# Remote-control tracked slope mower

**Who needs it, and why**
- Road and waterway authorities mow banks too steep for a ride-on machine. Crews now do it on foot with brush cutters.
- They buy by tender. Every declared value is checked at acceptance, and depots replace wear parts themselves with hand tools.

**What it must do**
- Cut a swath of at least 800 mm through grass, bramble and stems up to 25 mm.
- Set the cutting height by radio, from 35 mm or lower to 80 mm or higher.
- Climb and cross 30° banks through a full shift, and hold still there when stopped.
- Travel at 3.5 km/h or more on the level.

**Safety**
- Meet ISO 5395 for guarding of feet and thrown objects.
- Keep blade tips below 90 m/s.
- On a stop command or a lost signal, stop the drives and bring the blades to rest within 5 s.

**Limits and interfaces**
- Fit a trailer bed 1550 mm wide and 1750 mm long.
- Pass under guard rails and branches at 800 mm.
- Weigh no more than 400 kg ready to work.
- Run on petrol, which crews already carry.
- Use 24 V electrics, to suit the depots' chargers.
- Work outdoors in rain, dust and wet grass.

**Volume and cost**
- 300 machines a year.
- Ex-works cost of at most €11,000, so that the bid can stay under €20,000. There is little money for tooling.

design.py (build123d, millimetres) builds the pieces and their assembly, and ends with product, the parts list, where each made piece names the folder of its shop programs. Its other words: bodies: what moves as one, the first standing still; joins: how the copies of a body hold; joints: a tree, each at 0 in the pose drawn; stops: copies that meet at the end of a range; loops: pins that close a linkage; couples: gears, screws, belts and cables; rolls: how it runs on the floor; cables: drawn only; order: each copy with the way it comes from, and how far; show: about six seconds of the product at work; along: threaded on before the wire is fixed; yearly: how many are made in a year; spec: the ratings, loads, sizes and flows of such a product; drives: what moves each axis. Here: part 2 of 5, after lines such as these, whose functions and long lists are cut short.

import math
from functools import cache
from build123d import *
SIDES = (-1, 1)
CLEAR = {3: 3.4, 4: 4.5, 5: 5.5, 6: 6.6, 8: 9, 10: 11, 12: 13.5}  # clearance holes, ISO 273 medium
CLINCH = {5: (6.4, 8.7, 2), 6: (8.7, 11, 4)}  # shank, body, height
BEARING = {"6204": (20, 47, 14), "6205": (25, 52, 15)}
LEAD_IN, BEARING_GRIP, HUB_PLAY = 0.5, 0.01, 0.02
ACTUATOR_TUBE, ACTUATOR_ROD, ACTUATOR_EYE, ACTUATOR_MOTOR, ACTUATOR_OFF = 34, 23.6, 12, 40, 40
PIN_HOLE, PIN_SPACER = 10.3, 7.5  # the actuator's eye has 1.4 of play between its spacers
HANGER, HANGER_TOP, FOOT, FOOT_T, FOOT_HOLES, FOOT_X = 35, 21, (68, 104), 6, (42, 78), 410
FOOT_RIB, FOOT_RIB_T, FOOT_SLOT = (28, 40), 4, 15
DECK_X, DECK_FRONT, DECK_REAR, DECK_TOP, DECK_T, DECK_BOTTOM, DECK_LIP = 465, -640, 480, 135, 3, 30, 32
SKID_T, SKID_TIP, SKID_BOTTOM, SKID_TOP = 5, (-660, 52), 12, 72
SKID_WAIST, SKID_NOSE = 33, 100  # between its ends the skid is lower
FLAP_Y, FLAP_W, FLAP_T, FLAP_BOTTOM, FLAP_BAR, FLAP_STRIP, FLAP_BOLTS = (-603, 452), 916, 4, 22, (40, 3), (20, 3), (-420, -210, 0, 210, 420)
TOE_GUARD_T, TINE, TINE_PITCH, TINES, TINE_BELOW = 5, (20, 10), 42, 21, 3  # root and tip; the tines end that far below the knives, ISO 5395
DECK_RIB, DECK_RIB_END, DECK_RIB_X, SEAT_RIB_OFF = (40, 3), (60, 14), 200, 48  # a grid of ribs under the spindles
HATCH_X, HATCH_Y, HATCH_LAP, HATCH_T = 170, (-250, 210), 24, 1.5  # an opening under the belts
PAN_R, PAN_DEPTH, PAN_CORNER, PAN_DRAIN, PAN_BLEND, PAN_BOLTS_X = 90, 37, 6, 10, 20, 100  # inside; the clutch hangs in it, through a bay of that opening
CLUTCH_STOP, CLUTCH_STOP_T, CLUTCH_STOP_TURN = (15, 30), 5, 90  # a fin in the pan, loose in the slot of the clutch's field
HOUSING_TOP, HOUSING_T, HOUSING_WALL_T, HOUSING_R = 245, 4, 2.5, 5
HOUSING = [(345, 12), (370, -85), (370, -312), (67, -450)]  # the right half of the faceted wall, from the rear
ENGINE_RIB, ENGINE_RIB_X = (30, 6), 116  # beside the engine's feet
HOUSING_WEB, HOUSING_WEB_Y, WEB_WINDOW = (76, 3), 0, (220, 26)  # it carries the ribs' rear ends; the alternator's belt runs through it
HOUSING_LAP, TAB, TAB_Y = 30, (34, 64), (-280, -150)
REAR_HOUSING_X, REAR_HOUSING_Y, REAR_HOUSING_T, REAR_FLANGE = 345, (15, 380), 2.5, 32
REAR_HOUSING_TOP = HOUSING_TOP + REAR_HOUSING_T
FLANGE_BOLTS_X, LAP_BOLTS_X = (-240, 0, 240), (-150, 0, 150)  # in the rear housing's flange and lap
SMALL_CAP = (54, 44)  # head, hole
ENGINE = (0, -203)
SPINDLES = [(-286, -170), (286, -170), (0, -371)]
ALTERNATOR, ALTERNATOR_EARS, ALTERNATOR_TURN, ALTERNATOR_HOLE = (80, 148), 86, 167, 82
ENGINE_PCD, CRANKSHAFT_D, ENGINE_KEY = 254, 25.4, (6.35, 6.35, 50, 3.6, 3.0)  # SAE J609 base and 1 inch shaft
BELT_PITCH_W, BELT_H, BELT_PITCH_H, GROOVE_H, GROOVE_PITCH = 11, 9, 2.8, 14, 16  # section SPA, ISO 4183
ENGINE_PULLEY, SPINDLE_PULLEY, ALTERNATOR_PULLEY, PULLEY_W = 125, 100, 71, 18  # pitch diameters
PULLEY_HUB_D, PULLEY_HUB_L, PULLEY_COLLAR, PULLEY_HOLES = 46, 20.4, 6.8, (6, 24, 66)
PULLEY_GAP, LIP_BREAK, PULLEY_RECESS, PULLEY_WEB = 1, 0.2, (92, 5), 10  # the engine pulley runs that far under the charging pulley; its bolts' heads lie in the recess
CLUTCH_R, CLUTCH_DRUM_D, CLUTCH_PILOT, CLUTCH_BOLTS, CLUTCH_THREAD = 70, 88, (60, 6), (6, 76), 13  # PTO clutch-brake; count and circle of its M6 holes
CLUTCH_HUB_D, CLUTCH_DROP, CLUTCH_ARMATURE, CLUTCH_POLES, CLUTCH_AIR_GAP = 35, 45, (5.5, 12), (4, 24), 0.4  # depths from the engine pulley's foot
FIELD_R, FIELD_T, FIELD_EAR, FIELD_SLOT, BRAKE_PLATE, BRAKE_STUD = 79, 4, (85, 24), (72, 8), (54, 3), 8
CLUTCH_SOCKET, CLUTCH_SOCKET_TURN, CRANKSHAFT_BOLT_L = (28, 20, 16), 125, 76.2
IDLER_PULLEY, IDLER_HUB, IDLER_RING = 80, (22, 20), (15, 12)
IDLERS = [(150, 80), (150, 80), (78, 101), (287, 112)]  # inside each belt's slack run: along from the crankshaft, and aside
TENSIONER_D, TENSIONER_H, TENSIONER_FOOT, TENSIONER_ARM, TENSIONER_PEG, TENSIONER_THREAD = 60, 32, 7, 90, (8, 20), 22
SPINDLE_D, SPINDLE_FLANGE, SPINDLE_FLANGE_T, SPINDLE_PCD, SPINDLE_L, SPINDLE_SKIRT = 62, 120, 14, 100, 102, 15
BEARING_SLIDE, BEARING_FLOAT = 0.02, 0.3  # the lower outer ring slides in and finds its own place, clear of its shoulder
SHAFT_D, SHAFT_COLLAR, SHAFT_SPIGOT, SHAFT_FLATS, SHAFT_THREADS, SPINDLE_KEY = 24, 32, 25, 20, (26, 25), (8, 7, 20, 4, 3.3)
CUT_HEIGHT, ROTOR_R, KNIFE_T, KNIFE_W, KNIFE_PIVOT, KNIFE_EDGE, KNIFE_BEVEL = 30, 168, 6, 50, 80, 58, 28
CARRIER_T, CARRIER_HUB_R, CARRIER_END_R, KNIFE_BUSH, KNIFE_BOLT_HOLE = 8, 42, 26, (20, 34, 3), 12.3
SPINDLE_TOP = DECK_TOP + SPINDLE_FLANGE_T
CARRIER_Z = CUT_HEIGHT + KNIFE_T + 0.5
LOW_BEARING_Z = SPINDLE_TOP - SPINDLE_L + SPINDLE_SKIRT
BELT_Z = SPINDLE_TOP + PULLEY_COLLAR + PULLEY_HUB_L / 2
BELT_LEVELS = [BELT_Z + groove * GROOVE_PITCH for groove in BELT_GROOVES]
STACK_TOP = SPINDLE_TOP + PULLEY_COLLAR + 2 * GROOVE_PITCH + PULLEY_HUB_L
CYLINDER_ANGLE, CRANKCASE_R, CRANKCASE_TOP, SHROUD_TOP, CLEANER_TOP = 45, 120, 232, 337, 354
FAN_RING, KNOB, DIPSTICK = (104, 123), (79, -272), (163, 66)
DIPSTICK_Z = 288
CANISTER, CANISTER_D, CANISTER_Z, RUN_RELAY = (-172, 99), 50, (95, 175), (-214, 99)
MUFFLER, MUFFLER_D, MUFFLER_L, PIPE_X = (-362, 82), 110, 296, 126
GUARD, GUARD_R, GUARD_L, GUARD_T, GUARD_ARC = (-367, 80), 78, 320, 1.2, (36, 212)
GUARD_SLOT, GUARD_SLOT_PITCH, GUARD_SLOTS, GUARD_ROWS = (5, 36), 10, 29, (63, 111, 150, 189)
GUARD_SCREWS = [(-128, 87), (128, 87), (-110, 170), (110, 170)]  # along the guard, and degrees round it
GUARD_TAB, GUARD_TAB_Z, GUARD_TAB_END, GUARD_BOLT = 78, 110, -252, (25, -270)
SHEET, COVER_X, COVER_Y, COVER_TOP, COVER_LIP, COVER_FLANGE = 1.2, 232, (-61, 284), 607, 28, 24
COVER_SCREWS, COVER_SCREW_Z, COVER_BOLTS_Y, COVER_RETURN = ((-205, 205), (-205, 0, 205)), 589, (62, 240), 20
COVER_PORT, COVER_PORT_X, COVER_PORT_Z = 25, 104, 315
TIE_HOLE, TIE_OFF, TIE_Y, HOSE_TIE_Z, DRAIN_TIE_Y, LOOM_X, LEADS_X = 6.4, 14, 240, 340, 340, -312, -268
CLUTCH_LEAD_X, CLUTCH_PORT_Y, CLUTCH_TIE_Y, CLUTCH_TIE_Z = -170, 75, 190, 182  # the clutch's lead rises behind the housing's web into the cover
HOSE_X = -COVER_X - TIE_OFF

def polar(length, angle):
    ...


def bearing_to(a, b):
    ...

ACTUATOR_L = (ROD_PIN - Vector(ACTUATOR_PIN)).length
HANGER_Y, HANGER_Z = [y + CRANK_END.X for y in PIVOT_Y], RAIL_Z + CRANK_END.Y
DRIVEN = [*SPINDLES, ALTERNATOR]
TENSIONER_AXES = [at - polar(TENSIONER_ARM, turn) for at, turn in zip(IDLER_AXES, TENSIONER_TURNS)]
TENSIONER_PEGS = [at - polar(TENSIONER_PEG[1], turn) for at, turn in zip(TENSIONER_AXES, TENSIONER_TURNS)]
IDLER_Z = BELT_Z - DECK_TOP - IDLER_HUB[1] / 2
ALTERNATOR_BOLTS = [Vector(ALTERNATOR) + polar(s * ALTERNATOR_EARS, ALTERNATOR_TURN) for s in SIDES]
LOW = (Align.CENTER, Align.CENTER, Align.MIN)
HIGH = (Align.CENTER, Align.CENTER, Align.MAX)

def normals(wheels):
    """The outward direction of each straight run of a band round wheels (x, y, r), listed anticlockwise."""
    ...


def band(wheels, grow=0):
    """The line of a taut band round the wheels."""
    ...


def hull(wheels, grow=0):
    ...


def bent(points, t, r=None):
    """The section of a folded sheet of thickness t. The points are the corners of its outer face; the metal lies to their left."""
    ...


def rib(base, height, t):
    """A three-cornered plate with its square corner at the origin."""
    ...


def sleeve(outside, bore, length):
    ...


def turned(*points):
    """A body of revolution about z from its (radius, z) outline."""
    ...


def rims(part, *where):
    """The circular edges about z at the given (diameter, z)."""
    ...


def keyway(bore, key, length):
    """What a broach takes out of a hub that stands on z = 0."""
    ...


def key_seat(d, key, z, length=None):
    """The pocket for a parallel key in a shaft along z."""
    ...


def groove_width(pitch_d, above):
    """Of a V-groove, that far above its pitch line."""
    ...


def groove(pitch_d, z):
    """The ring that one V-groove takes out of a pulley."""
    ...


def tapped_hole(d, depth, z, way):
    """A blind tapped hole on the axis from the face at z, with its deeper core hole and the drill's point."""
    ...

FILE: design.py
@cache
def make_hanger_rib():
    return rib(*FOOT_RIB, FOOT_RIB_T)


# Actuator: its rear pin is the origin and lies along x, the rod points to +z, the motor lies at +y


@cache
def make_actuator_case():
    end = ACTUATOR_L - 34
    with BuildPart() as case:
        with BuildSketch(Plane.YZ):
            Circle(ACTUATOR_EYE)
            Rectangle(2 * ACTUATOR_EYE, 14, align=(Align.CENTER, Align.MIN))
            Circle(10.2 / 2, mode=Mode.SUBTRACT)
        extrude(amount=ACTUATOR_ROD / 2, both=True)
        with BuildSketch(Plane.XY.offset(14)):
            add(hull([(0, 0, 19), (0, ACTUATOR_OFF, ACTUATOR_MOTOR / 2 + 0.5)]))  # spur gear case
        extrude(amount=28)
        with BuildSketch(Plane.XY.offset(42)):
            RectangleRounded(ACTUATOR_TUBE, ACTUATOR_TUBE, 7)
            with Locations((-ACTUATOR_TUBE / 2, 0), (ACTUATOR_TUBE / 2, 0)):
                Rectangle(3, 8, mode=Mode.SUBTRACT)
        extrude(amount=end - 42)
        with Locations((0, ACTUATOR_OFF, 42)):
            Cylinder(ACTUATOR_MOTOR / 2 - 1, 76, align=LOW)
        with Locations((0, ACTUATOR_OFF, 112)):
            Cylinder(ACTUATOR_MOTOR / 2, 6, align=LOW)
        with Locations((ACTUATOR_MOTOR / 2, ACTUATOR_OFF, 28)):
            Cylinder(4, 4, rotation=(0, 90, 0))  # cable outlet
        with Locations((0, ACTUATOR_OFF + 12, 14)):
            Cylinder(4.5, 3, align=LOW, mode=Mode.SUBTRACT)
            Cylinder(3.5, 3, align=LOW)  # the gear case's sunk screw
            Box(5, 1, 2, mode=Mode.SUBTRACT)
        with Locations((0, 0, 60)):
            Cylinder(ACTUATOR_ROD / 2 + 0.1, end, align=LOW, mode=Mode.SUBTRACT)
    return case.part


@cache
def make_actuator_wiper():
    with BuildPart() as wiper:
        with BuildSketch(Plane.XY.offset(ACTUATOR_L - 34)):
            RectangleRounded(ACTUATOR_TUBE + 1, ACTUATOR_TUBE + 1, 7)
            Circle(ACTUATOR_ROD / 2 + 0.1, mode=Mode.SUBTRACT)
        extrude(amount=8)
    return wiper.part


@cache
def make_actuator_rod():
    with BuildPart() as rod:
        with Locations((0, 0, 60)):
            Cylinder(ACTUATOR_ROD / 2, ACTUATOR_L + ACTUATOR_EYE - 60, align=LOW)
        chamfer(rod.edges().group_by(Axis.Z)[-1], 2)
        with BuildSketch(Plane.YZ):
            with Locations((0, ACTUATOR_L)):
                Circle(10.2 / 2)
        extrude(amount=ACTUATOR_ROD, both=True, mode=Mode.SUBTRACT)
    return rod.part


# Deck: its pieces are drawn about the crankshaft's axis


def from_engine(x, y):
    return x - ENGINE[0], y - ENGINE[1]


FOOT_BOLTS = [(s * FOOT_X + a * FOOT_HOLES[0] / 2, y + b * FOOT_HOLES[1] / 2) for s in SIDES for y in HANGER_Y for a in SIDES for b in SIDES]
TAB_BOLTS = [(s * (HOUSING[1][0] + TAB[0] / 2 + 1), y) for s in SIDES for y in TAB_Y]
REAR_FLANGE_Y = REAR_HOUSING_Y[1] + REAR_FLANGE / 2 + 3
LAP_Y = REAR_HOUSING_Y[0] + HOUSING_LAP / 2
COVER_BOLTS = [(s * (COVER_X - COVER_FLANGE / 2 - 2), y) for s in SIDES for y in COVER_BOLTS_Y]
FLANGE_BOLTS, LAP_BOLTS = [(x, REAR_FLANGE_Y) for x in FLANGE_BOLTS_X], [(x, LAP_Y) for x in LAP_BOLTS_X]
FLOOR_TIES = [(LOOM_X, TIE_Y), (LEADS_X, TIE_Y), (HOSE_X, DRAIN_TIE_Y), (CLUTCH_LEAD_X, CLUTCH_TIE_Y)]
TOE_GUARD_OUT = FLAP_STRIP[1] + FLAP_T
DECK_RIB_Y = (FLAP_Y[0] - TOE_GUARD_OUT, FLAP_Y[1])
SIDE_SEAT_X = (DECK_RIB_X + DECK_RIB[1], DECK_X - DECK_T)
HATCH_MIDDLE, HATCH_L = sum(HATCH_Y) / 2, HATCH_Y[1] - HATCH_Y[0]
HATCH_BOLTS = [(s * (HATCH_X + HATCH_LAP / 2), HATCH_MIDDLE + k * (HATCH_L / 2 - HATCH_LAP)) for s in SIDES for k in (-1, 0, 1)] + [(a * x, y + b * HATCH_LAP / 2) for b, x, y in zip(SIDES, (PAN_BOLTS_X, HATCH_X / 3), HATCH_Y) for a in SIDES]
HATCH_Z = DECK_TOP - DECK_T - HATCH_T


def hatch_outline(lap, corner_r):
    """The opening under the belts with its bay for the clutch, grown by that lap."""
    with BuildSketch() as outline:
        with Locations(from_engine(0, HATCH_MIDDLE)):
            RectangleRounded(2 * (HATCH_X + lap), HATCH_L + 2 * lap, corner_r)
        Circle(PAN_R + lap)
        fillet(outline.vertices().sort_by_distance((0, 0, 0))[:2], PAN_BLEND)
    return outline.sketch


def make_deck():
    """Its top face lies on z = 0."""
    front, rear = (from_engine(0, y)[1] for y in (DECK_FRONT, DECK_REAR))
    wall, relief, opening = DECK_BOTTOM - DECK_TOP, 3 * DECK_T, hatch_outline(0, 40)
    with BuildPart() as deck:
        with BuildSketch(Plane.XZ.offset(-front - relief)):
            add(bent([(DECK_X, wall), (DECK_X, 0), (-DECK_X, 0), (-DECK_X, wall)], DECK_T))
        extrude(amount=front - rear + 2 * relief)
        with BuildSketch(Plane.YZ):
            add(bent([(front, DECK_LIP), (front, -DECK_T), (rear, -DECK_T), (rear, DECK_LIP)], DECK_T))
        extrude(amount=DECK_X - relief, both=True)
        with BuildSketch():
            with Locations(*[from_engine(x - math.copysign(FOOT_SLOT / 2, x), y) for x, y in FOOT_BOLTS]):
                SlotCenterToCenter(FOOT_SLOT, CLEAR[10])
            with Locations(*[from_engine(*at) for at in TAB_BOLTS + FLANGE_BOLTS]):
                Circle(CLEAR[8] / 2)
            with Locations(*[from_engine(*at) for at in SPINDLES]):
                Circle(SPINDLE_D / 2 + 0.3)
                with PolarLocations(SPINDLE_PCD / 2, 4, 45):
                    Circle(CLEAR[8] / 2)
            with Locations(*[at - Vector(ENGINE) for at in TENSIONER_AXES[:3]]):
                Circle(CLEAR[10] / 2)
            with Locations(*[at - Vector(ENGINE) for at in TENSIONER_PEGS[:3]]):
                Circle(TENSIONER_PEG[0] / 2 + 0.25)
            add(opening)
            with Locations(*[from_engine(*at) for at in HATCH_BOLTS]):
                Circle(CLINCH[6][0] / 2)
        extrude(amount=-DECK_T, mode=Mode.SUBTRACT)
    return deck.part


@cache
def make_deck_rib():
    """It hangs down from y = 0; its ends clear the flaps and their bolts."""
    (high, t), (taper, end), half = DECK_RIB, DECK_RIB_END, (DECK_RIB_Y[1] - DECK_RIB_Y[0]) / 2
    with BuildPart() as strip:
        with BuildSketch():
            Polygon(*[(s * x, y) for s in SIDES for x, y in [(half, 0), (half, -end), (half - taper, -high)][::-s]], align=None)
        extrude(amount=t / 2, both=True)
    return strip.part


def seat_rib(length, clipped):
    """One of the two ribs under a spindle's flange. It hangs down from y = 0; a clipped corner clears the skirt's fold."""
    with BuildPart() as strip:
        with BuildSketch() as outline:
            Rectangle(length, DECK_RIB[0], align=(Align.CENTER, Align.MAX))
            if clipped:
                chamfer(outline.vertices().sort_by_distance((length / 2, 0, 0))[0], 2 * DECK_T)
        extrude(amount=DECK_RIB[1] / 2, both=True)
    return strip.part


@cache
def make_side_seat_rib():
    return seat_rib(SIDE_SEAT_X[1] - SIDE_SEAT_X[0], True)


@cache
def make_front_seat_rib():
    return seat_rib(2 * DECK_RIB_X, False)


def make_hatch():
    with BuildPart() as hatch:
        with BuildSketch():
            add(hatch_outline(HATCH_LAP, 30))
            Circle(PAN_R, mode=Mode.SUBTRACT)
            with Locations(*[from_engine(*at) for at in HATCH_BOLTS]):
                Circle(CLEAR[6] / 2, mode=Mode.SUBTRACT)
        extrude(amount=HATCH_T)
    return hatch.part


def make_clutch_pan():
    """It keeps grass and stones off the clutch. The inside of its floor lies on z = 0."""
    with BuildPart() as pan:
        with BuildSketch(Plane.XZ):
            add(bent([(PAN_DRAIN / 2, -HATCH_T), (PAN_R + HATCH_T, -HATCH_T), (PAN_R + HATCH_T, PAN_DEPTH)], HATCH_T, PAN_CORNER))
        revolve(axis=Axis.Z)
    return pan.part


def make_clutch_stop():
    """It stands on the pan's floor, y = 0, against its wall, x = 0; a clipped corner clears the pan's radius."""
    with BuildPart() as stop:
        with BuildSketch() as outline:
            Rectangle(*CLUTCH_STOP, align=(Align.MAX, Align.MIN))
            chamfer(outline.vertices().sort_by_distance((0, 0, 0))[0], PAN_CORNER)
            fillet(outline.vertices().sort_by_distance((0, 0, 0))[-1], CLUTCH_STOP_T)
        extrude(amount=CLUTCH_STOP_T / 2, both=True)
    return stop.part


@cache
def make_skid():
    """Its sole lies on y = 0."""
    tip, high, long = 12, SKID_TOP - SKID_BOTTOM, DECK_REAR - SKID_TIP[0]
    with BuildPart() as skid:
        with BuildSketch():
            add(hull([(0, high - tip, tip), (110, 30, 30), (long - 50, 25, 25), (long - 15, high - tip, tip)]))
            Polygon((SKID_NOSE, high), (SKID_NOSE + high, SKID_WAIST), (long - SKID_NOSE - high / 2, SKID_WAIST), (long - SKID_NOSE + high / 2, high), align=None, mode=Mode.SUBTRACT)
        extrude(amount=SKID_T / 2, both=True)
    return skid.part


def flap_strip(height, t, hole_d, hole_y):
    """A strip across the deck that hangs down from y = 0."""
    with BuildPart() as strip:
        with BuildSketch():
            Rectangle(FLAP_W, height, align=(Align.CENTER, Align.MAX))
            with Locations(*[(x, -hole_y) for x in FLAP_BOLTS]):
                Circle(hole_d / 2, mode=Mode.SUBTRACT)
        extrude(amount=t)
    return strip.part


def make_flap_bar():
    return flap_strip(*FLAP_BAR, CLEAR[6], FLAP_BAR[0] - FLAP_STRIP[0] / 2 - 2)


def make_toe_guard():
    """The deck's front wall: a comb that lets the grass in and keeps a boot out. The front flap hangs behind it."""
    (root, tip), band_h, high = TINE, FLAP_BAR[0], DECK_TOP - DECK_T - CUT_HEIGHT + TINE_BELOW
    with BuildPart() as guard:
        add(flap_strip(band_h, TOE_GUARD_T, CLEAR[6], band_h - FLAP_STRIP[0] / 2 - 2))
        with BuildSketch():
            with GridLocations(TINE_PITCH, 1, TINES, 1):
                add(hull([(0, root / 2 - band_h, root / 2), (0, tip / 2 - high, tip / 2)]))
            with Locations((0, -band_h)):
                Rectangle(FLAP_W, root, align=(Align.CENTER, Align.MIN), mode=Mode.SUBTRACT)
        extrude(amount=TOE_GUARD_T)
    return guard.part


@cache
def make_flap():
    return flap_strip(DECK_TOP - DECK_T - FLAP_BAR[0] + FLAP_STRIP[0] + 2 - FLAP_BOTTOM, FLAP_T, CLEAR[6], FLAP_STRIP[0] / 2)


@cache
def make_flap_strip():
    return flap_strip(*FLAP_STRIP, CLEAR[6], FLAP_STRIP[0] / 2)


def housing_line():
    return [from_engine(-x, y) for x, y in HOUSING] + [from_engine(x, y) for x, y in HOUSING[::-1]]


def make_housing_wall():
    with BuildPart() as wall:
        extrude(bent(housing_line(), HOUSING_WALL_T, HOUSING_R), HOUSING_TOP - HOUSING_T - DECK_TOP)
    return wall.part


def make_housing_top():
    lap = [from_engine(s * (REAR_HOUSING_X - 10), y) for s in SIDES for y in (HOUSING[0][1], REAR_HOUSING_Y[0] + HOUSING_LAP)[::s]]
    with BuildPart() as top:
        with BuildSketch() as outline:
            Polygon(*housing_line(), *lap[2:], *lap[:2], align=None)
            fillet(outline.vertices().filter_by_position(Axis.Y, -300, from_engine(*HOUSING[1])[1] + 1), HOUSING_R + HOUSING_WALL_T)
            Circle(45, mode=Mode.SUBTRACT)  # the engine's bearing boss
            with PolarLocations(ENGINE_PCD / 2, 4, 45):
                Circle(CLEAR[10] / 2, mode=Mode.SUBTRACT)
            with Locations(*[from_engine(*at) for at in SPINDLES[:2]]):
                Circle(SMALL_CAP[1] / 2, mode=Mode.SUBTRACT)
            with Locations(*[from_engine(*at) for at in LAP_BOLTS]):
                Circle(CLEAR[6] / 2, mode=Mode.SUBTRACT)
        extrude(amount=-HOUSING_T)
    return top.part


def facet(k):
    """The inner face of one of the wall's facets on the +x side."""
    start, end = (Vector(corner) for corner in HOUSING[k:k + 2])
    way = (end - start).normalized()
    return Axis(start + Vector(way.Y, -way.X) * HOUSING_WALL_T, way)


ENGINE_RIB_Y = (facet(2).intersect(Plane.YZ.offset(ENGINE_RIB_X + ENGINE_RIB[1] / 2)).Y, HOUSING_WEB_Y)
HOUSING_WEB_X = facet(0).intersect(Plane.XZ.offset(-HOUSING_WEB_Y - HOUSING_WEB[1])).X


@cache
def make_engine_rib():
    """It hangs down from y = 0."""
    with BuildPart() as strip:
        with BuildSketch():
            Rectangle(ENGINE_RIB_Y[1] - ENGINE_RIB_Y[0], ENGINE_RIB[0], align=(Align.MIN, Align.MAX))
        extrude(amount=ENGINE_RIB[1] / 2, both=True)
    return strip.part


def make_housing_web():
    """It hangs down from y = 0."""
    with BuildPart() as web:
        with BuildSketch():
            Rectangle(2 * HOUSING_WEB_X, HOUSING_WEB[0], align=(Align.CENTER, Align.MAX))
            with Locations((0, BELT_LEVELS[3] - HOUSING_TOP + HOUSING_T)):
                RectangleRounded(*WEB_WINDOW, 6, mode=Mode.SUBTRACT)
            with Locations(*[(s * CLUTCH_LEAD_X, CLUTCH_TIE_Z - HOUSING_TOP + HOUSING_T) for s in SIDES]):
                Circle(TIE_HOLE / 2, mode=Mode.SUBTRACT)  # at both ends, so that it goes in either way round
        extrude(amount=-HOUSING_WEB[1])
    return web.part


@cache
def make_housing_tab():
    with BuildPart() as tab:
        with BuildSketch() as outline:
            Rectangle(*TAB, align=(Align.MIN, Align.CENTER))
            fillet(outline.vertices().group_by(Axis.X)[-1], 4)
            with Locations((TAB[0] / 2 + 1, 0)):
                Circle(CLEAR[8] / 2, mode=Mode.SUBTRACT)
        extrude(amount=HOUSING_T)
    return tab.part


def make_rear_housing():
    """Its top face lies on z = 0."""
    front, rear = (from_engine(0, y)[1] for y in REAR_HOUSING_Y)
    t, half, floor = REAR_HOUSING_T, REAR_HOUSING_X, DECK_TOP - REAR_HOUSING_TOP
    with BuildPart() as housing:
        with BuildSketch(Plane.XZ.offset(-front)):
            add(bent([(half, floor), (half, 0), (-half, 0), (-half, floor)], t))
        extrude(amount=front - rear + 2 * t + 1)
        with BuildSketch(Plane.YZ):
            add(bent([(rear + REAR_FLANGE, floor + t), (rear, floor + t), (rear, 0), (front, 0)], t))
        extrude(amount=half - 2 * t - 1, both=True)
        with BuildSketch():
            with Locations(from_engine(*ALTERNATOR)):
                Circle(ALTERNATOR_HOLE / 2)
            with Locations(*[at - Vector(ENGINE) for at in (*ALTERNATOR_BOLTS, TENSIONER_AXES[3])]):
                Circle(CLEAR[10] / 2)
            with Locations(TENSIONER_PEGS[3] - Vector(ENGINE)):
                Circle(TENSIONER_PEG[0] / 2 + 0.25)
            with Locations(*[from_engine(*at) for at in LAP_BOLTS]):
                Circle(CLINCH[6][0] / 2)
            with Locations(*[from_engine(*at) for at in COVER_BOLTS]):
                Circle(CLEAR[6] / 2)
            with Locations(*[from_engine(*at) for at in FLOOR_TIES]):
                Circle(TIE_HOLE / 2)
            with Locations(from_engine(CLUTCH_LEAD_X, CLUTCH_PORT_Y)):
                Circle(COVER_PORT / 2)
            with Locations(*[from_engine(*at) for at in FLANGE_BOLTS]):
                Circle(CLEAR[8] / 2)
        extrude(amount=floor, mode=Mode.SUBTRACT)
    return housing.part


# Blade drive


@cache
def make_spindle_housing():
    """Its flange lies on z = 0. The upper bearing locates the shaft; the lower one is set in retaining compound."""
    _, ring, wide = BEARING["6205"]
    upper, lower, top, foot = ring - BEARING_GRIP, ring + BEARING_SLIDE, SPINDLE_FLANGE_T, SPINDLE_FLANGE_T - SPINDLE_L
    with BuildPart() as housing:
        Cylinder(SPINDLE_FLANGE / 2, top, align=LOW)
        Cylinder(SPINDLE_D / 2, -foot, align=HIGH)
        Hole(ring / 2 - 3.5)
        with Locations((0, 0, top)):
            Cylinder(upper / 2, wide, align=HIGH, mode=Mode.SUBTRACT)
        with Locations((0, 0, foot)):
            Cylinder(lower / 2, wide + BEARING_FLOAT + SPINDLE_SKIRT, align=LOW, mode=Mode.SUBTRACT)  # the skirt keeps grass from wrapping
        chamfer(rims(housing, (upper, top), (lower, foot), (SPINDLE_D, foot), (SPINDLE_FLANGE, top)), 1)
        with PolarLocations(SPINDLE_PCD / 2, 4, 45):
            Hole(8 / 2)  # M8
    return housing.part


SHAFT_FOOT, SHAFT_SHOULDER, SHAFT_STEP, SHAFT_END = 1 - CARRIER_T, LOW_BEARING_Z - CARRIER_Z - CARRIER_T, SPINDLE_TOP - CARRIER_Z - CARRIER_T - 1, STACK_TOP - CARRIER_Z - CARRIER_T - 1
SHAFT_KEYWAY = SHAFT_STEP + PULLEY_COLLAR + 1  # from here it runs out at the end: the pulley sits at any of three heights


@cache
def make_spindle_shaft():
    """The blade carrier bears on z = 0."""
    seat = BEARING["6205"][0] + BEARING_GRIP
    with BuildPart() as shaft:
        Cylinder(SHAFT_COLLAR / 2, SHAFT_SHOULDER, align=LOW)
        add(turned((0, 0), (seat / 2, 0), (seat / 2, SHAFT_STEP - 2), ((SHAFT_D - HUB_PLAY) / 2, SHAFT_STEP), (0, SHAFT_STEP)))  # with a lead-in for the bearings
        Cylinder((SHAFT_D - HUB_PLAY) / 2, SHAFT_END, align=LOW)
        Cylinder(SHAFT_SPIGOT / 2, -SHAFT_FOOT, align=HIGH)
        chamfer(rims(shaft, (SHAFT_SPIGOT, SHAFT_FOOT), (SHAFT_D - HUB_PLAY, SHAFT_END)), LEAD_IN)
        with Locations(*[(0, s * (SHAFT_FLATS / 2 + 5), 0) for s in SIDES]):
            Box(SHAFT_COLLAR, 10, CARRIER_T, align=HIGH, mode=Mode.SUBTRACT)
        add(key_seat(SHAFT_D, SPINDLE_KEY, SHAFT_END, 2 * (SHAFT_END - SHAFT_KEYWAY)), mode=Mode.SUBTRACT)
        add(tapped_hole(12, SHAFT_THREADS[0], SHAFT_FOOT, 1), mode=Mode.SUBTRACT)
        add(tapped_hole(10, SHAFT_THREADS[1], SHAFT_END, -1), mode=Mode.SUBTRACT)
    return shaft.part


@cache
def make_bearing_spacer():
    bore, _, wide = BEARING["6205"]
    return sleeve(SHAFT_COLLAR, bore + 0.2, SPINDLE_TOP - LOW_BEARING_Z - 2 * wide)


@cache
def make_pulley_spacer():
    return sleeve(SHAFT_COLLAR, SHAFT_D + 0.2, GROOVE_PITCH)


@cache
def make_pulley_collar():
    return sleeve(SHAFT_COLLAR, SHAFT_D + 0.2, PULLEY_COLLAR)


def pulley(pitch_d, wide, bore, key, boss=0, edge=LEAD_IN):
    """A keyed pulley with one groove."""
    outside = pitch_d + 2 * BELT_PITCH_H
    with BuildPart() as part:
        with Locations((0, 0, boss)):
            Cylinder(outside / 2, wide, align=LOW)
        Cylinder(PULLEY_HUB_D / 2, wide + 2 * boss, align=LOW)
        Hole(bore / 2)
        chamfer(rims(part, (outside, boss), (outside, boss + wide)), edge)
        chamfer(rims(part, (bore, 0), (bore, wide + 2 * boss)), LEAD_IN)
        add(groove(pitch_d, boss + wide / 2), mode=Mode.SUBTRACT)
        add(keyway(bore, key, wide + 2 * boss), mode=Mode.SUBTRACT)
    return part.part


@cache
def make_spindle_pulley():
    return pulley(SPINDLE_PULLEY, PULLEY_W, SHAFT_D, SPINDLE_KEY, (PULLEY_HUB_L - PULLEY_W) / 2)


CHARGING_PULLEY_W = GROOVE_PITCH - PULLEY_GAP
ENGINE_PULLEY_W = (PULLEY_W + CHARGING_PULLEY_W) / 2 + 2 * GROOVE_PITCH
CLUTCH_SEAT, CLUTCH_TOP = ENGINE_PULLEY_W - PULLEY_RECESS[1] - PULLEY_WEB, ENGINE_PULLEY_W + PULLEY_GAP
CLUTCH_HOLES = [Pos(polar(CLUTCH_BOLTS[1] / 2, (k + 0.5) * 360 / CLUTCH_BOLTS[0]) + Vector(0, 0, CLUTCH_SEAT)) for k in range(CLUTCH_BOLTS[0])]
BRAKE_Z = CLUTCH_AIR_GAP - CLUTCH_ARMATURE[0]
CLUTCH_MOUTH = Rot(0, 0, CLUTCH_SOCKET_TURN) * Pos(FIELD_R - BRAKE_STUD / 2 + CLUTCH_SOCKET[0], 0, BRAKE_Z + BRAKE_PLATE[1] - CLUTCH_SOCKET[2] / 2)


def make_charging_pulley():
    """It is keyed to the crankshaft, so that the alternator charges with the knives at rest."""
    count, d, pcd = PULLEY_HOLES
    with BuildPart() as part:
        add(pulley(ENGINE_PULLEY, CHARGING_PULLEY_W, CRANKSHAFT_D + HUB_PLAY, ENGINE_KEY, edge=LIP_BREAK))
        with PolarLocations(pcd / 2, count, 180 / count):
            Hole(d / 2)
    return part.part


def make_engine_pulley():
    """It drives the three spindles. Its web is bolted to the clutch's output drum, and it runs clear of the crankshaft."""
    outside, (recess, deep), bore = ENGINE_PULLEY + 2 * BELT_PITCH_H, PULLEY_RECESS, CLUTCH_PILOT[0]
    with BuildPart() as part:
        Cylinder(outside / 2, ENGINE_PULLEY_W, align=LOW)
        Hole(bore / 2)
        Cylinder(recess / 2, CLUTCH_SEAT, align=LOW, mode=Mode.SUBTRACT)
        with Locations((0, 0, ENGINE_PULLEY_W)):
            Cylinder(recess / 2, deep, align=HIGH, mode=Mode.SUBTRACT)
        chamfer(rims(part, (outside, 0), (recess, 0), (recess, ENGINE_PULLEY_W), (bore, CLUTCH_SEAT)), LEAD_IN)
        chamfer(rims(part, (outside, ENGINE_PULLEY_W)), LIP_BREAK)
        for k in range(len(SPINDLES)):
            add(groove(ENGINE_PULLEY, PULLEY_W / 2 + k * GROOVE_PITCH), mode=Mode.SUBTRACT)
        with Locations(*CLUTCH_HOLES):
            Hole(CLEAR[6] / 2)
    return part.part




def make_clutch_rotor():
    """The hub, which the crankshaft's bolt clamps against the charging pulley, with the pole ring that the coil magnetises."""
    bore, hub, face, (wall, deep) = CRANKSHAFT_D + HUB_PLAY, CLUTCH_HUB_D / 2, -CLUTCH_ARMATURE[1], CLUTCH_POLES
    with BuildPart() as rotor:
        add(turned((bore / 2, -CLUTCH_DROP), (hub, -CLUTCH_DROP), (hub, face - wall), (CLUTCH_R - wall, face - wall), (CLUTCH_R - wall, face - deep), (CLUTCH_R, face - deep), (CLUTCH_R, face), (hub, face), (hub, CLUTCH_TOP), (bore / 2, CLUTCH_TOP)))
        chamfer(rims(rotor, (bore, CLUTCH_TOP)), LEAD_IN)
        add(keyway(bore, ENGINE_KEY, CLUTCH_TOP), mode=Mode.SUBTRACT)
    return rotor.part

def make_clutch_armature():
    """The output drum runs on the rotor's hub on two bearings. Without current its leaf springs lift the disc on to the brake plate."""
    bore, drum, (pilot, high), (back, face) = CLUTCH_HUB_D / 2 + 0.1, CLUTCH_DRUM_D / 2, CLUTCH_PILOT, CLUTCH_ARMATURE
    with BuildPart() as armature:
        add(turned((0, -face), (CLUTCH_R, -face), (CLUTCH_R, -back), (drum, -back), (drum, CLUTCH_SEAT), (0, CLUTCH_SEAT)))
        Cylinder((pilot - HUB_PLAY) / 2, CLUTCH_SEAT + high, align=LOW)
        Hole(bore)
        chamfer(rims(armature, (pilot - HUB_PLAY, CLUTCH_SEAT + high), (CLUTCH_DRUM_D, CLUTCH_SEAT)), LEAD_IN)
        with Locations(*CLUTCH_HOLES):
            Cylinder(6 / 2, CLUTCH_THREAD, align=HIGH, mode=Mode.SUBTRACT)  # M6
    return armature.part


def make_clutch_field():
    """The coil rides on the rotor's hub on a bearing. Three studs carry the brake plate with the socket; the slotted ear takes the stop."""
    back, wall, along = 1 - CLUTCH_DROP, CLUTCH_POLES[0] + CLUTCH_AIR_GAP, (Align.MIN, Align.CENTER)
    with BuildPart() as field:
        with BuildSketch(Plane.XY.offset(back).rotated((0, 0, CLUTCH_STOP_TURN))):
            Circle(FIELD_R)
            Rectangle(*FIELD_EAR, align=along)
            with Locations((FIELD_SLOT[0], 0)):
                Rectangle(*FIELD_SLOT, align=along, mode=Mode.SUBTRACT)
        extrude(amount=FIELD_T)
        with Locations((0, 0, back)):
            Cylinder(CLUTCH_R - wall, -back - CLUTCH_ARMATURE[1] - wall, align=LOW)
            with PolarLocations(FIELD_R - BRAKE_STUD / 2 - 0.3, 3, CLUTCH_STOP_TURN + 60):
                Cylinder(BRAKE_STUD / 2, BRAKE_Z - back, align=LOW)
        with BuildSketch(Plane.XY.offset(BRAKE_Z)):
            Circle(FIELD_R)
            Circle(BRAKE_PLATE[0], mode=Mode.SUBTRACT)
        extrude(amount=BRAKE_PLATE[1])
        with Locations(CLUTCH_MOUTH):
            Box(*CLUTCH_SOCKET, align=(Align.MAX, Align.CENTER, Align.CENTER))
        Hole(CLUTCH_HUB_D / 2 + 0.1)
    return field.part


def v_belt(driven, k):
    """A belt from the crankshaft at the origin to a pulley on +x, and back over its idler."""
    wheels = [(0, 0, ENGINE_PULLEY / 2), (math.dist(ENGINE, DRIVEN[k]), 0, driven / 2), (*IDLERS[k], IDLER_PULLEY / 2)]
    flank = [(above, min(groove_width(2 * r, above) for *_, r in wheels) / 2) for above in (BELT_PITCH_H, 0, BELT_PITCH_H - BELT_H)]  # it beds into all three pulleys
    out = normals(wheels)[0]
    with BuildPart() as belt:
        with BuildSketch(Plane(polar(ENGINE_PULLEY / 2, out), x_dir=polar(1, out), z_dir=polar(1, out + 90))):
            Polygon(*[(above, side * half) for side in SIDES for above, half in flank[::side]], align=None)
        sweep(path=band(wheels))
    return belt.part


@cache
def make_side_belt():
    return v_belt(SPINDLE_PULLEY, 0)


def make_front_belt():
    return v_belt(SPINDLE_PULLEY, 2)


def make_alternator_belt():
    return v_belt(ALTERNATOR_PULLEY, 3)


@cache
def make_tensioner_base():
    """It stands on z = 0, and its peg keeps it from turning."""
    r, (peg, off) = TENSIONER_D / 2, TENSIONER_PEG
    with BuildPart() as base:
        add(turned((0, 0), (r, 0), (r, TENSIONER_FOOT - 0.2), (12, TENSIONER_FOOT - 0.2), (12, TENSIONER_H - 3), (18, TENSIONER_H - 3), (18, TENSIONER_H), (0, TENSIONER_H)))
        Cylinder(10 / 2, TENSIONER_THREAD, align=LOW, mode=Mode.SUBTRACT)  # M10
        with Locations((-off, 0, 0)):
            Cylinder(peg / 2, 5, align=HIGH)
    return base.part


@cache
def make_tensioner_arm():
    """Its hub holds the spring. It points along x."""
    r, foot = TENSIONER_D / 2, TENSIONER_FOOT
    with BuildPart() as arm:
        with BuildSketch(Plane.XY.offset(foot)):
            add(hull([(0, 0, r - 8), (TENSIONER_ARM, 0, 14)]))
        extrude(amount=10)
        with Locations((0, 0, foot)):
            Cylinder(r, TENSIONER_H - foot - 3.2, align=LOW)
            Hole(12.1)
        with Locations((TENSIONER_ARM, 0, foot)):
            Cylinder(IDLER_HUB[0] / 2, IDLER_Z - foot, align=LOW)
            Hole(10 / 2)  # M10
        with Locations((TENSIONER_ARM / 2, 0, foot)):
            Box(9.6, 9.6, 30, mode=Mode.SUBTRACT)  # for a 3/8 inch square drive, ISO 1174
    return arm.part


@cache
def make_belt_idler_hub():
    """The bearing's inner ring between two collars."""
    (collar, long), (ring, wide) = IDLER_HUB, IDLER_RING
    half = [(PIN_HOLE / 2, long / 2), (collar / 2, long / 2), (collar / 2, wide / 2 + 0.2), (ring / 2, wide / 2 + 0.2)]
    return turned(*[(r, long / 2 + s * z) for s in SIDES for r, z in half[::-s]])


@cache
def make_belt_idler():
    """The sheave with its bearing's outer ring; its hub stands on z = 0."""
    bore, rim, middle, half = IDLER_RING[0] / 2 + 0.1, IDLER_PULLEY / 2 + BELT_PITCH_H, IDLER_HUB[1] / 2, PULLEY_W / 2
    with BuildPart() as sheave:
        add(turned(*[(r, middle + s * z) for s in SIDES for r, z in [(bore, IDLER_RING[1] / 2), (21, IDLER_RING[1] / 2), (23, 2), (26, 2), (rim - 2, half), (rim, half)][::-s]]))
        add(groove(IDLER_PULLEY, middle), mode=Mode.SUBTRACT)
    return sheave.part


@cache
def make_idler_spacer():
    return sleeve(IDLER_HUB[0], PIN_HOLE, GROOVE_PITCH)


@cache
def make_blade_carrier():
    with BuildPart() as carrier:
        with BuildSketch():
            add(hull([(-KNIFE_PIVOT, 0, CARRIER_END_R), (0, 0, CARRIER_HUB_R)]))
            add(hull([(KNIFE_PIVOT, 0, CARRIER_END_R), (0, 0, CARRIER_HUB_R)]))
            with GridLocations(2 * KNIFE_PIVOT, 1, 2, 1):
                Circle(KNIFE_BOLT_HOLE / 2, mode=Mode.SUBTRACT)
        extrude(amount=CARRIER_T)
        with BuildSketch():
            Circle(SHAFT_SPIGOT / 2 + 0.1)
            Rectangle(2 * SHAFT_SPIGOT, SHAFT_FLATS + 0.2, mode=Mode.INTERSECT)
        extrude(amount=CARRIER_T, mode=Mode.SUBTRACT)
    return carrier.part


KNIFE_L = ROTOR_R - KNIFE_PIVOT


def knife_blank():
    with BuildPart() as blank:
        with BuildSketch():
            Circle(KNIFE_W / 2)
            Rectangle(KNIFE_L + 1, KNIFE_W, align=(Align.MIN, Align.CENTER))
            Circle(KNIFE_L, mode=Mode.INTERSECT)  # however it swings, it stays within the rotor's circle
            Circle(KNIFE_BUSH[0] / 2 + 0.2, mode=Mode.SUBTRACT)
        extrude(amount=KNIFE_T)
    return blank.part


@cache
def make_knife():
    """It swings about z and cuts with both edges, so that it can be changed over when one is blunt."""
    half, run = KNIFE_W / 2, KNIFE_T / math.tan(math.radians(KNIFE_BEVEL))
    with BuildPart() as knife:
        add(knife_blank())
        with BuildSketch(Plane.YZ.offset(KNIFE_L)):
            for side in SIDES:
                Polygon((side * half, 0), (side * half, KNIFE_T), (side * (half - run), KNIFE_T), align=None)
        extrude(amount=-KNIFE_EDGE, mode=Mode.SUBTRACT)
    return knife.part


@cache
def make_knife_bush():
    d, flange, t = KNIFE_BUSH
    with BuildPart() as bush:
        Cylinder(flange / 2, t, align=HIGH)
        Cylinder(d / 2, CARRIER_Z - CUT_HEIGHT, align=LOW)
        Hole(KNIFE_BOLT_HOLE / 2)
        chamfer(rims(bush, (flange, -t), (d, CARRIER_Z - CUT_HEIGHT)), LEAD_IN)
    return bush.part


# Engine: the origin lies on its base, on the crankshaft's axis

SHROUD_PLAN = [(158, 18), (208, -87), (205, -148), (119, -238)]  # right half, at the eaves
SHROUD_ROOF = [(133, 10), (146, -100), (157, -190), (119, -237)]
SHROUD_REAR, SHROUD_CORNER = 136, 40
SHROUD_RISE = [(CRANKCASE_TOP, 0), (295, 0), (302, 0.04), (308, 0.14), (333, 0.84), (336, 0.95), (SHROUD_TOP, 1.04)]  # height, and share of the way to the roof


def bank(side, along=0, aside=0, z=0):
    """A place on one cylinder, with x along its bore."""
    turn = side * CYLINDER_ANGLE - 90
    return Location(polar(along, turn) + polar(side * aside, turn + 90) + Vector(0, 0, z), (0, 0, turn))


def shroud_outline(share=0, inset=0):
    """The shroud's outline, that share of the way from its eaves to its roof."""
    half = [(x + share * (u - x) - inset, y + share * (v - y) + inset * (y < -100)) for (x, y), (u, v) in zip(SHROUD_PLAN, SHROUD_ROOF)]
    with BuildSketch() as outline:
        with BuildLine():
            ThreePointArc(half[0], (0, SHROUD_REAR - inset - 5 * share), (-half[0][0], half[0][1]))
            Polyline(*[(-x, y) for x, y in half], *half[::-1])
        make_face()
        fillet(outline.vertices().filter_by_position(Axis.Y, -200, -50), SHROUD_CORNER - inset)
    return outline.sketch


def make_engine_crankcase():
    with BuildPart() as case:
        add(turned((0, -8), (42, -8), (42, 0), (104, 0), (CRANKCASE_R - 6, 66), (CRANKCASE_R + 4, 66), (CRANKCASE_R + 4, 80), (CRANKCASE_R, 80), (CRANKCASE_R, CRANKCASE_TOP), (0, CRANKCASE_TOP)))
        with PolarLocations(ENGINE_PCD / 2 - 14, 4, 45):
            Box(56, 30, 32, align=LOW)  # feet
        with BuildSketch(Plane.XY.offset(CRANKCASE_TOP)):
            add(shroud_outline())  # baffle under the shroud
        extrude(amount=-3)
        with Locations(*[bank(s, 145, -12, 169) for s in SIDES]):
            Box(120, 92, 96)  # barrels
        with Locations(*[bank(s, along, -12, 169) for s in SIDES for along in range(128, 200, 10)]):
            Box(3, 120, 118)
        with Locations(*[bank(s, 240, -44, 166) for s in SIDES]):
            Box(80, 98, 112)  # heads
        with Locations(*[bank(s, 237, -42, z) for s in SIDES for z in range(112, 229, 12)]):
            Box(74, 124, 4)
        with Locations((0, -228, 188)):
            Box(56, 84, 72)  # carburettor
        with Locations((0, -196, 190)):
            Cylinder(17, 150, rotation=(0, 90, 0))  # inlet manifold
        with Locations((0, -252, 152)):
            Cylinder(27, 24, align=HIGH)  # float bowl
        with Locations(*[Location((s * 42, -262, 164), (90, 0, 0)) for s in SIDES]):
            Cylinder(7, 14)
        with Locations((0, -255, 164)):
            Box(104, 6, 26)
        add(turned((0, -8), (17.6, -8), (17.6, 30), (96, 30), (96, 205), (17.6, 205), (17.6, CRANKCASE_TOP), (0, CRANKCASE_TOP)), mode=Mode.SUBTRACT)
        with PolarLocations(ENGINE_PCD / 2, 4, 45):
            Cylinder(10 / 2, 26, align=LOW, mode=Mode.SUBTRACT)  # M10
    return case.part


PULLEY_FOOT = BELT_Z - PULLEY_W / 2 - HOUSING_TOP
PULLEY_HEAD = PULLEY_FOOT + CLUTCH_TOP + CHARGING_PULLEY_W
ENGINE_KEY_Z = PULLEY_HEAD - 1 - ENGINE_KEY[2] / 2  # it drives both the charging pulley and the clutch


def make_engine_crankshaft():
    half = CRANKSHAFT_D / 2
    with BuildPart() as shaft:
        add(turned((0, PULLEY_FOOT + 1), (half - 1, PULLEY_FOOT + 1), (half, PULLEY_FOOT + 2), (half, PULLEY_HEAD), (17.5, PULLEY_HEAD), (17.5, 30.2), (30, 30.2), (30, 70), (72, 70), (72, 92), (22, 92), (22, 146), (72, 146), (72, 168), (30, 168), (30, 204.8), (17.5, 204.8), (17.5, 238), (105, 238), (105, 276), (0, 276)))  # webs and flywheel
        with Locations((0, 0, 276)):
            with PolarLocations(80, 18):
                Box(46, 3, 42, align=LOW)  # fan
        add(key_seat(CRANKSHAFT_D, ENGINE_KEY, ENGINE_KEY_Z), mode=Mode.SUBTRACT)
        with Locations((0, 0, PULLEY_FOOT + 1)):
            Cylinder(11.1 / 2, 38, align=LOW, mode=Mode.SUBTRACT)  # 7/16-20 UNF
    return shaft.part


def make_engine_shroud():
    def hood(inset):
        with BuildPart() as body:
            for z, share in SHROUD_RISE:
                with BuildSketch(Plane.XY.offset(max(z - inset, CRANKCASE_TOP))):
                    add(shroud_outline(share, inset))
            loft(ruled=True)
        return body.part

    with BuildPart() as shroud:
        add(hood(0))
        add(hood(3), mode=Mode.SUBTRACT)
        with Locations((0, 0, SHROUD_TOP)):
            Cylinder(FAN_RING[1] + 5, 4, align=LOW)
            Cylinder(FAN_RING[0], 10, mode=Mode.SUBTRACT)
        with BuildSketch(Plane.XY.offset(SHROUD_TOP)):
            for side in SIDES:
                for x, y, length in ((119, -103, 36), (112, -140, 70), (97, -166, 96)):
                    with Locations((side * x, y)):
                        SlotOverall(length, 3, rotation=-side * CYLINDER_ANGLE)
        extrude(amount=-1.5, mode=Mode.SUBTRACT)
    return shroud.part


def make_engine_air_cleaner():
    back = SHROUD_PLAN[-1][1]

    def plan(inset, rear):
        with BuildSketch() as outline:
            Polygon(*[(s * x, y) for s in SIDES for x, y in (rear + [(117 - inset, back - 2), (112 - inset, -330 + inset)])[::-s]], align=None)
            fillet(outline.vertices().group_by(Axis.Y)[0], 46 - inset)
        return outline.sketch

    with BuildPart() as cleaner:
        with BuildSketch(Plane.XY.offset(SHROUD_TOP)):
            add(plan(0, [(117, back)]))
        extrude(amount=CRANKCASE_TOP + 4 - SHROUD_TOP)
        for z, inset in ((SHROUD_TOP, 0), (CLEANER_TOP, 9)):
            with BuildSketch(Plane.XY.offset(z)):
                add(plan(inset, [(68 - inset, -186 - 2 * inset)]))
        loft(ruled=True)
        with BuildSketch(Plane.XY.offset(CLEANER_TOP)):
            with Locations((0, -268)):
                RectangleRounded(96, 88, 12)
        extrude(amount=-1.5, mode=Mode.SUBTRACT)
        with Locations(*[(s * KNOB[0], KNOB[1], CLEANER_TOP) for s in SIDES]):
            Cylinder(15, 4, align=LOW)
            Cylinder(5, 12, align=LOW)
            Box(6, 28, 13, align=LOW)
    return cleaner.part


def make_engine_fan_ring():
    inner, outer = FAN_RING
    z = SHROUD_TOP + 4
    return turned((inner, z), (outer, z), (outer, z + 3), (outer - 4, z + 7), (inner + 5, z + 7), (inner, z + 4))


def make_engine_fan_screen():
    with BuildPart() as screen:
        with BuildSketch(Plane.XY.offset(SHROUD_TOP + 4)):
            for radius in range(FAN_RING[0], 30, -8):
                Circle(radius)
                Circle(radius - 2.5, mode=Mode.SUBTRACT)
            with PolarLocations(0, 8, 11.25, 180):
                Rectangle(2 * FAN_RING[0] - 2, 2.5)
            with PolarLocations(79, 4, 45):
                Rectangle(30, 26)
                Circle(6, mode=Mode.SUBTRACT)
        extrude(amount=4)
        with Locations((0, 0, SHROUD_TOP + 4)):
            Cylinder(22, 7, align=LOW)
    return screen.part


@cache
def make_engine_valve_cover():
    """It lies on the head's face, z = 0."""
    with BuildPart() as cover:
        for z, inset in ((0, 0), (28, 3), (40, 13)):
            with BuildSketch(Plane.XY.offset(z)) as outline:
                Rectangle(98 - 2 * inset, 108 - 2 * inset)
                chamfer(outline.vertices(), 15)
        loft(ruled=True)
        with Locations((0, 0, 14)):
            with GridLocations(96, 13, 2, 5):
                Box(5, 2.5, 24)
            with GridLocations(16, 106, 3, 2):
                Box(2.5, 5, 24)
        with GridLocations(86, 96, 2, 2):
            Cylinder(7, 6, align=LOW)
            Cylinder(4.5, 12, align=LOW)  # screws
    return cover.part


def make_engine_dipstick():
    with BuildPart() as stick:
        with Locations((*DIPSTICK, DIPSTICK_Z)):
            Cylinder(19, 18, align=LOW)
            with PolarLocations(19, 14):
                Box(3, 3, 16, align=LOW)
    return stick.part


def make_engine_starter():
    with BuildPart() as starter:
        with Locations((-164, 20, 70)):
            Cylinder(36, 140, align=LOW)
        with Locations((-126, 16, 150)):
            Box(40, 50, 30)
        with Locations((-206, 20, 120)):
            Cylinder(6, 24, rotation=(0, 90, 0))  # terminal
        Cylinder(CRANKCASE_R, CRANKCASE_TOP, align=LOW, mode=Mode.SUBTRACT)
    return starter.part


def make_engine_oil_filter():
    with BuildPart() as can:
        with Locations((164, 0, 118)):
            Cylinder(34, 88, rotation=(0, 90, 0))
        fillet(can.edges().filter_by(GeomType.CIRCLE).sort_by(Axis.X)[-1], 8)
    return can.part


def make_engine_filler_tube():
    with BuildPart() as tube:
        with Locations((*DIPSTICK, 160)):
            Cylinder(11, DIPSTICK_Z - 160, align=LOW)
        with Locations(Location((0, 0, 172), bearing_to((0, 0), DIPSTICK))):
            Box(math.hypot(*DIPSTICK), 18, 18, align=(Align.MIN, Align.CENTER, Align.CENTER))
        Cylinder(CRANKCASE_R, CRANKCASE_TOP, align=LOW, mode=Mode.SUBTRACT)
    return tube.part


def make_engine_fuel_pump():
    with BuildPart() as pump:
        with Locations(bank(-1, 268, -38, 268)):
            Cylinder(27, 24, rotation=(0, 90, 0))
            Box(14, 65, 16)
            with Locations((16, 0, 0)):
                Cylinder(14, 8, rotation=(0, 90, 0))
    return pump.part


def make_engine_fuel_filter():
    with BuildPart() as bowl:
        with Locations(bank(-1, 292, 12.5, 246)):
            Cylinder(13, 26)
        fillet(bowl.edges().filter_by(GeomType.CIRCLE), 6)
    return bowl.part


def make_engine_canister():
    """The carbon canister for the tank's vapour, on its strap."""
    low, high = CANISTER_Z
    with BuildPart() as canister:
        with Locations((*CANISTER, low)):
            Cylinder(CANISTER_D / 2, high - low, align=LOW)
        fillet(canister.edges().filter_by(GeomType.CIRCLE), 4)
        with Locations(Location((0, 0, (low + high) / 2), bearing_to((0, 0), CANISTER))):
            Box(math.hypot(*CANISTER), 16, 24, align=(Align.MIN, Align.CENTER, Align.CENTER))
        Cylinder(CRANKCASE_R, CRANKCASE_TOP, align=LOW, mode=Mode.SUBTRACT)
    return canister.part


def make_engine_run_relay():
    """Without current it earths the ignition."""
    with BuildPart() as relay:
        with Locations((*RUN_RELAY, CANISTER_Z[0] + 8)):
            Box(2 * (CANISTER[0] - RUN_RELAY[0]) - CANISTER_D + 4, 30, 36, align=LOW)
        with Locations((*CANISTER, 0)):
            Cylinder(CANISTER_D / 2, CANISTER_Z[1], align=LOW, mode=Mode.SUBTRACT)
    return relay.part


def make_engine_fuel_solenoid():
    """Without current it shuts the main jet."""
    with BuildPart() as solenoid:
        with Locations((0, -212, 140)):
            Cylinder(10, 44, rotation=(90, 0, 0))
        with Locations((0, -252, 152)):
            Cylinder(27, 24, align=HIGH, mode=Mode.SUBTRACT)
    return solenoid.part


@cache
def make_engine_plug_cap():
    """It stands on the head's fins, z = 0."""
    return turned((0, 0), (10, 0), (10, 8), (7.5, 12), (7.5, 26), (5, 29), (0, 29))


def make_engine_choke_servo():
    """The servo with the zinc-plated bracket that holds it and the fuel pump over one head."""
    with BuildPart() as servo:
        with Locations(bank(-1, 268, -38, 222)):
            Box(22, 71, 3, align=LOW)
        with Locations(bank(-1, 268, -72, 222), bank(-1, 268, -4, 222)):
            Box(22, 3, 78, align=LOW)
        with Locations(bank(-1, 282, -2, 234)):
            Box(36, 3, 24, align=LOW)
        with Locations(bank(-1, 272, -38, 300)):
            Box(30, 71, 3, align=LOW)
        with Locations(bank(-1, 274, -34, 303)):
            Box(34, 36, 32, align=LOW)
    return servo.part


def make_engine_lifting_bracket():
    with BuildPart() as bracket:
        with Locations(bank(1, 266, -36, 222)):
            Box(18, 110, 4, align=LOW)
        with Locations(bank(1, 276, -36, 226)):
            Box(36, 110, 3, align=LOW)
        with Locations(bank(1, 276, 17.5, 226), bank(1, 276, -89.5, 226)):
            Box(36, 3, 36, align=LOW)
        with Locations(bank(1, 280, -36, 229)):
            Cylinder(6, 7, align=LOW)
    return bracket.part


def make_engine_muffler_plate():
    with BuildPart() as plate:
        with BuildSketch(Plane.XY.offset(GUARD_TAB_Z)):
            Polygon(*[(s * x, y) for s in SIDES for x, y in [(20, -110), (20, -215), (85, -237), (72, -284)][::-s]], align=None)
            Circle(CRANKCASE_R, mode=Mode.SUBTRACT)
            with Locations(*[(s * GUARD_BOLT[0], GUARD_BOLT[1]) for s in SIDES]):
                Circle(6 / 2, mode=Mode.SUBTRACT)  # M6
        extrude(amount=-6)
    return plate.part


def guard_spot(x, angle, radius=GUARD_R):
    """A place on the guard, with z pointing out of it."""
    out = polar(1, angle)
    return Location(Plane((x, GUARD[0] + radius * out.X, GUARD[1] + radius * out.Y), x_dir=(1, 0, 0), z_dir=(0, out.X, out.Y)))


def make_engine_muffler():
    with BuildPart() as muffler:
        with Locations((0, *MUFFLER)):
            Cylinder(MUFFLER_D / 2, MUFFLER_L, rotation=(0, 90, 0))
        fillet(muffler.edges().filter_by(GeomType.CIRCLE), 10)
        for side in SIDES:
            with BuildLine():
                FilletPolyline((side * PIPE_X, -226, 110), (side * PIPE_X, -226, MUFFLER[1]), (side * PIPE_X, MUFFLER[0] + 30, MUFFLER[1]), radius=20)
            with BuildSketch(Plane.XY.offset(110)):
                with Locations((side * PIPE_X, -226)):
                    Circle(14)
            sweep()
        with Locations((MUFFLER_L / 2, MUFFLER[0], MUFFLER[1] - 20)):
            Cylinder(13, 16, rotation=(0, 90, 0))  # outlet
        with Locations(*[guard_spot(*at, GUARD_R - GUARD_T - 0.3) for at in GUARD_SCREWS]):
            Cylinder(6, 30, align=HIGH)
            Cylinder(5 / 2, 14, align=HIGH, mode=Mode.SUBTRACT)  # M5
    return muffler.part


def make_muffler_guard():
    start, end = GUARD_ARC
    centre = Vector(GUARD)
    rim = centre + polar(GUARD_R, start)
    down = polar(1, start - 90)
    foot = rim + down * ((GUARD_TAB_Z + GUARD_T - rim.Y) / down.Y)
    with BuildPart() as guard:
        with BuildSketch(Plane.YZ):
            with BuildLine():
                CenterArc(centre, GUARD_R, start, end - start)
                CenterArc(centre, GUARD_R - GUARD_T, start, end - start)
                for angle in GUARD_ARC:
                    Line(centre + polar(GUARD_R, angle), centre + polar(GUARD_R - GUARD_T, angle))
            make_face()
        extrude(amount=GUARD_L / 2, both=True)
        with BuildSketch(Plane.YZ):
            add(bent([(GUARD_TAB_END, foot.Y), foot, rim], GUARD_T, 2))
        extrude(amount=GUARD_TAB / 2, both=True)
        fillet(guard.edges().filter_by(Axis.Z).group_by(Axis.Y)[-1], 8)
        with Locations(*[(s * GUARD_BOLT[0], GUARD_BOLT[1], GUARD_TAB_Z) for s in SIDES]):
            Cylinder(CLEAR[6] / 2, 10, mode=Mode.SUBTRACT)
        with BuildPart(mode=Mode.PRIVATE) as slot:
            wide, span = GUARD_SLOT[0], math.degrees((GUARD_SLOT[1] - GUARD_SLOT[0]) / GUARD_R)
            axis = Axis((0, 0, -GUARD_R), (1, 0, 0))
            with BuildSketch(Pos(axis.position) * Rot(-span / 2, 0, 0) * Plane.XZ):
                with Locations((0, GUARD_R)):
                    Rectangle(wide, 6)
            revolve(axis=axis, revolution_arc=span)
            with Locations(*[Pos(axis.position) * Rot(s * span / 2, 0, 0) * Pos(0, 0, GUARD_R) for s in SIDES]):
                Cylinder(wide / 2, 5)
        along = [(k - (GUARD_SLOTS - 1) / 2) * GUARD_SLOT_PITCH for k in range(GUARD_SLOTS)]
        add([guard_spot(x, row) * slot.part for row in GUARD_ROWS for x in along if row > GUARD_ROWS[1] or abs(x) > 2 * GUARD_SLOT_PITCH], mode=Mode.SUBTRACT)
        with Locations(*[guard_spot(*at) for at in GUARD_SCREWS]):
            Cylinder(CLEAR[5] / 2, 6, mode=Mode.SUBTRACT)
    return guard.part


# Alternator: its ears lie on z = 0, along x

ALTERNATOR_GROOVE = BELT_LEVELS[3] - REAR_HOUSING_TOP
ALTERNATOR_STUDS = [(s * 10, -82, COVER_PORT_Z - REAR_HOUSING_TOP) for s in SIDES]


def make_alternator_case():
    with BuildPart() as case:
        add(turned((8.6, -8), (40, -8), (40, 0), (68, 0), (68, 52), (70, 52), (70, 84), (68, 84), (68, 128), (58, 150), (0, 150), (0, 124), (50, 124), (50, 22), (8.6, 22)))
        with BuildSketch():
            SlotCenterToCenter(2 * ALTERNATOR_EARS, 28)
            Circle(50, mode=Mode.SUBTRACT)
            with GridLocations(2 * ALTERNATOR_EARS, 1, 2, 1):
                Circle(10 / 2, mode=Mode.SUBTRACT)  # M10
        extrude(amount=20)
        with Locations((0, 0, 36), (0, 0, 106)):
            with PolarLocations(68, 20, 9):
                Box(12, 8, 22, mode=Mode.SUBTRACT)  # cooling slots
        with Locations((0, 0, 150)):
            with PolarLocations(40, 12):
                Box(22, 8, 60, mode=Mode.SUBTRACT)  # air inlets
        with Locations(*ALTERNATOR_STUDS):
            Cylinder(8, 16, rotation=(90, 0, 0), align=HIGH)  # output and earth studs in rubber boots
    return case.part


def make_alternator_rotor():
    rim, z = ALTERNATOR_PULLEY / 2 + BELT_PITCH_H, ALTERNATOR_GROOVE
    with BuildPart() as rotor:
        add(turned((0, z - 18), (10, z - 18), (10, z - 9), (rim, z - 9), (rim, z + 9), (14, z + 9), (14, -8.2), (8.5, -8.2), (8.5, 22.2), (49, 22.2), (49, 110), (8.5, 110), (8.5, 122), (0, 122)))
        add(groove(ALTERNATOR_PULLEY, z), mode=Mode.SUBTRACT)
    return rotor.part


# Centre cover: the origin lies under its middle

COVER_D, COVER_H = COVER_Y[1] - COVER_Y[0], COVER_TOP - SHEET - 1 - REAR_HOUSING_TOP
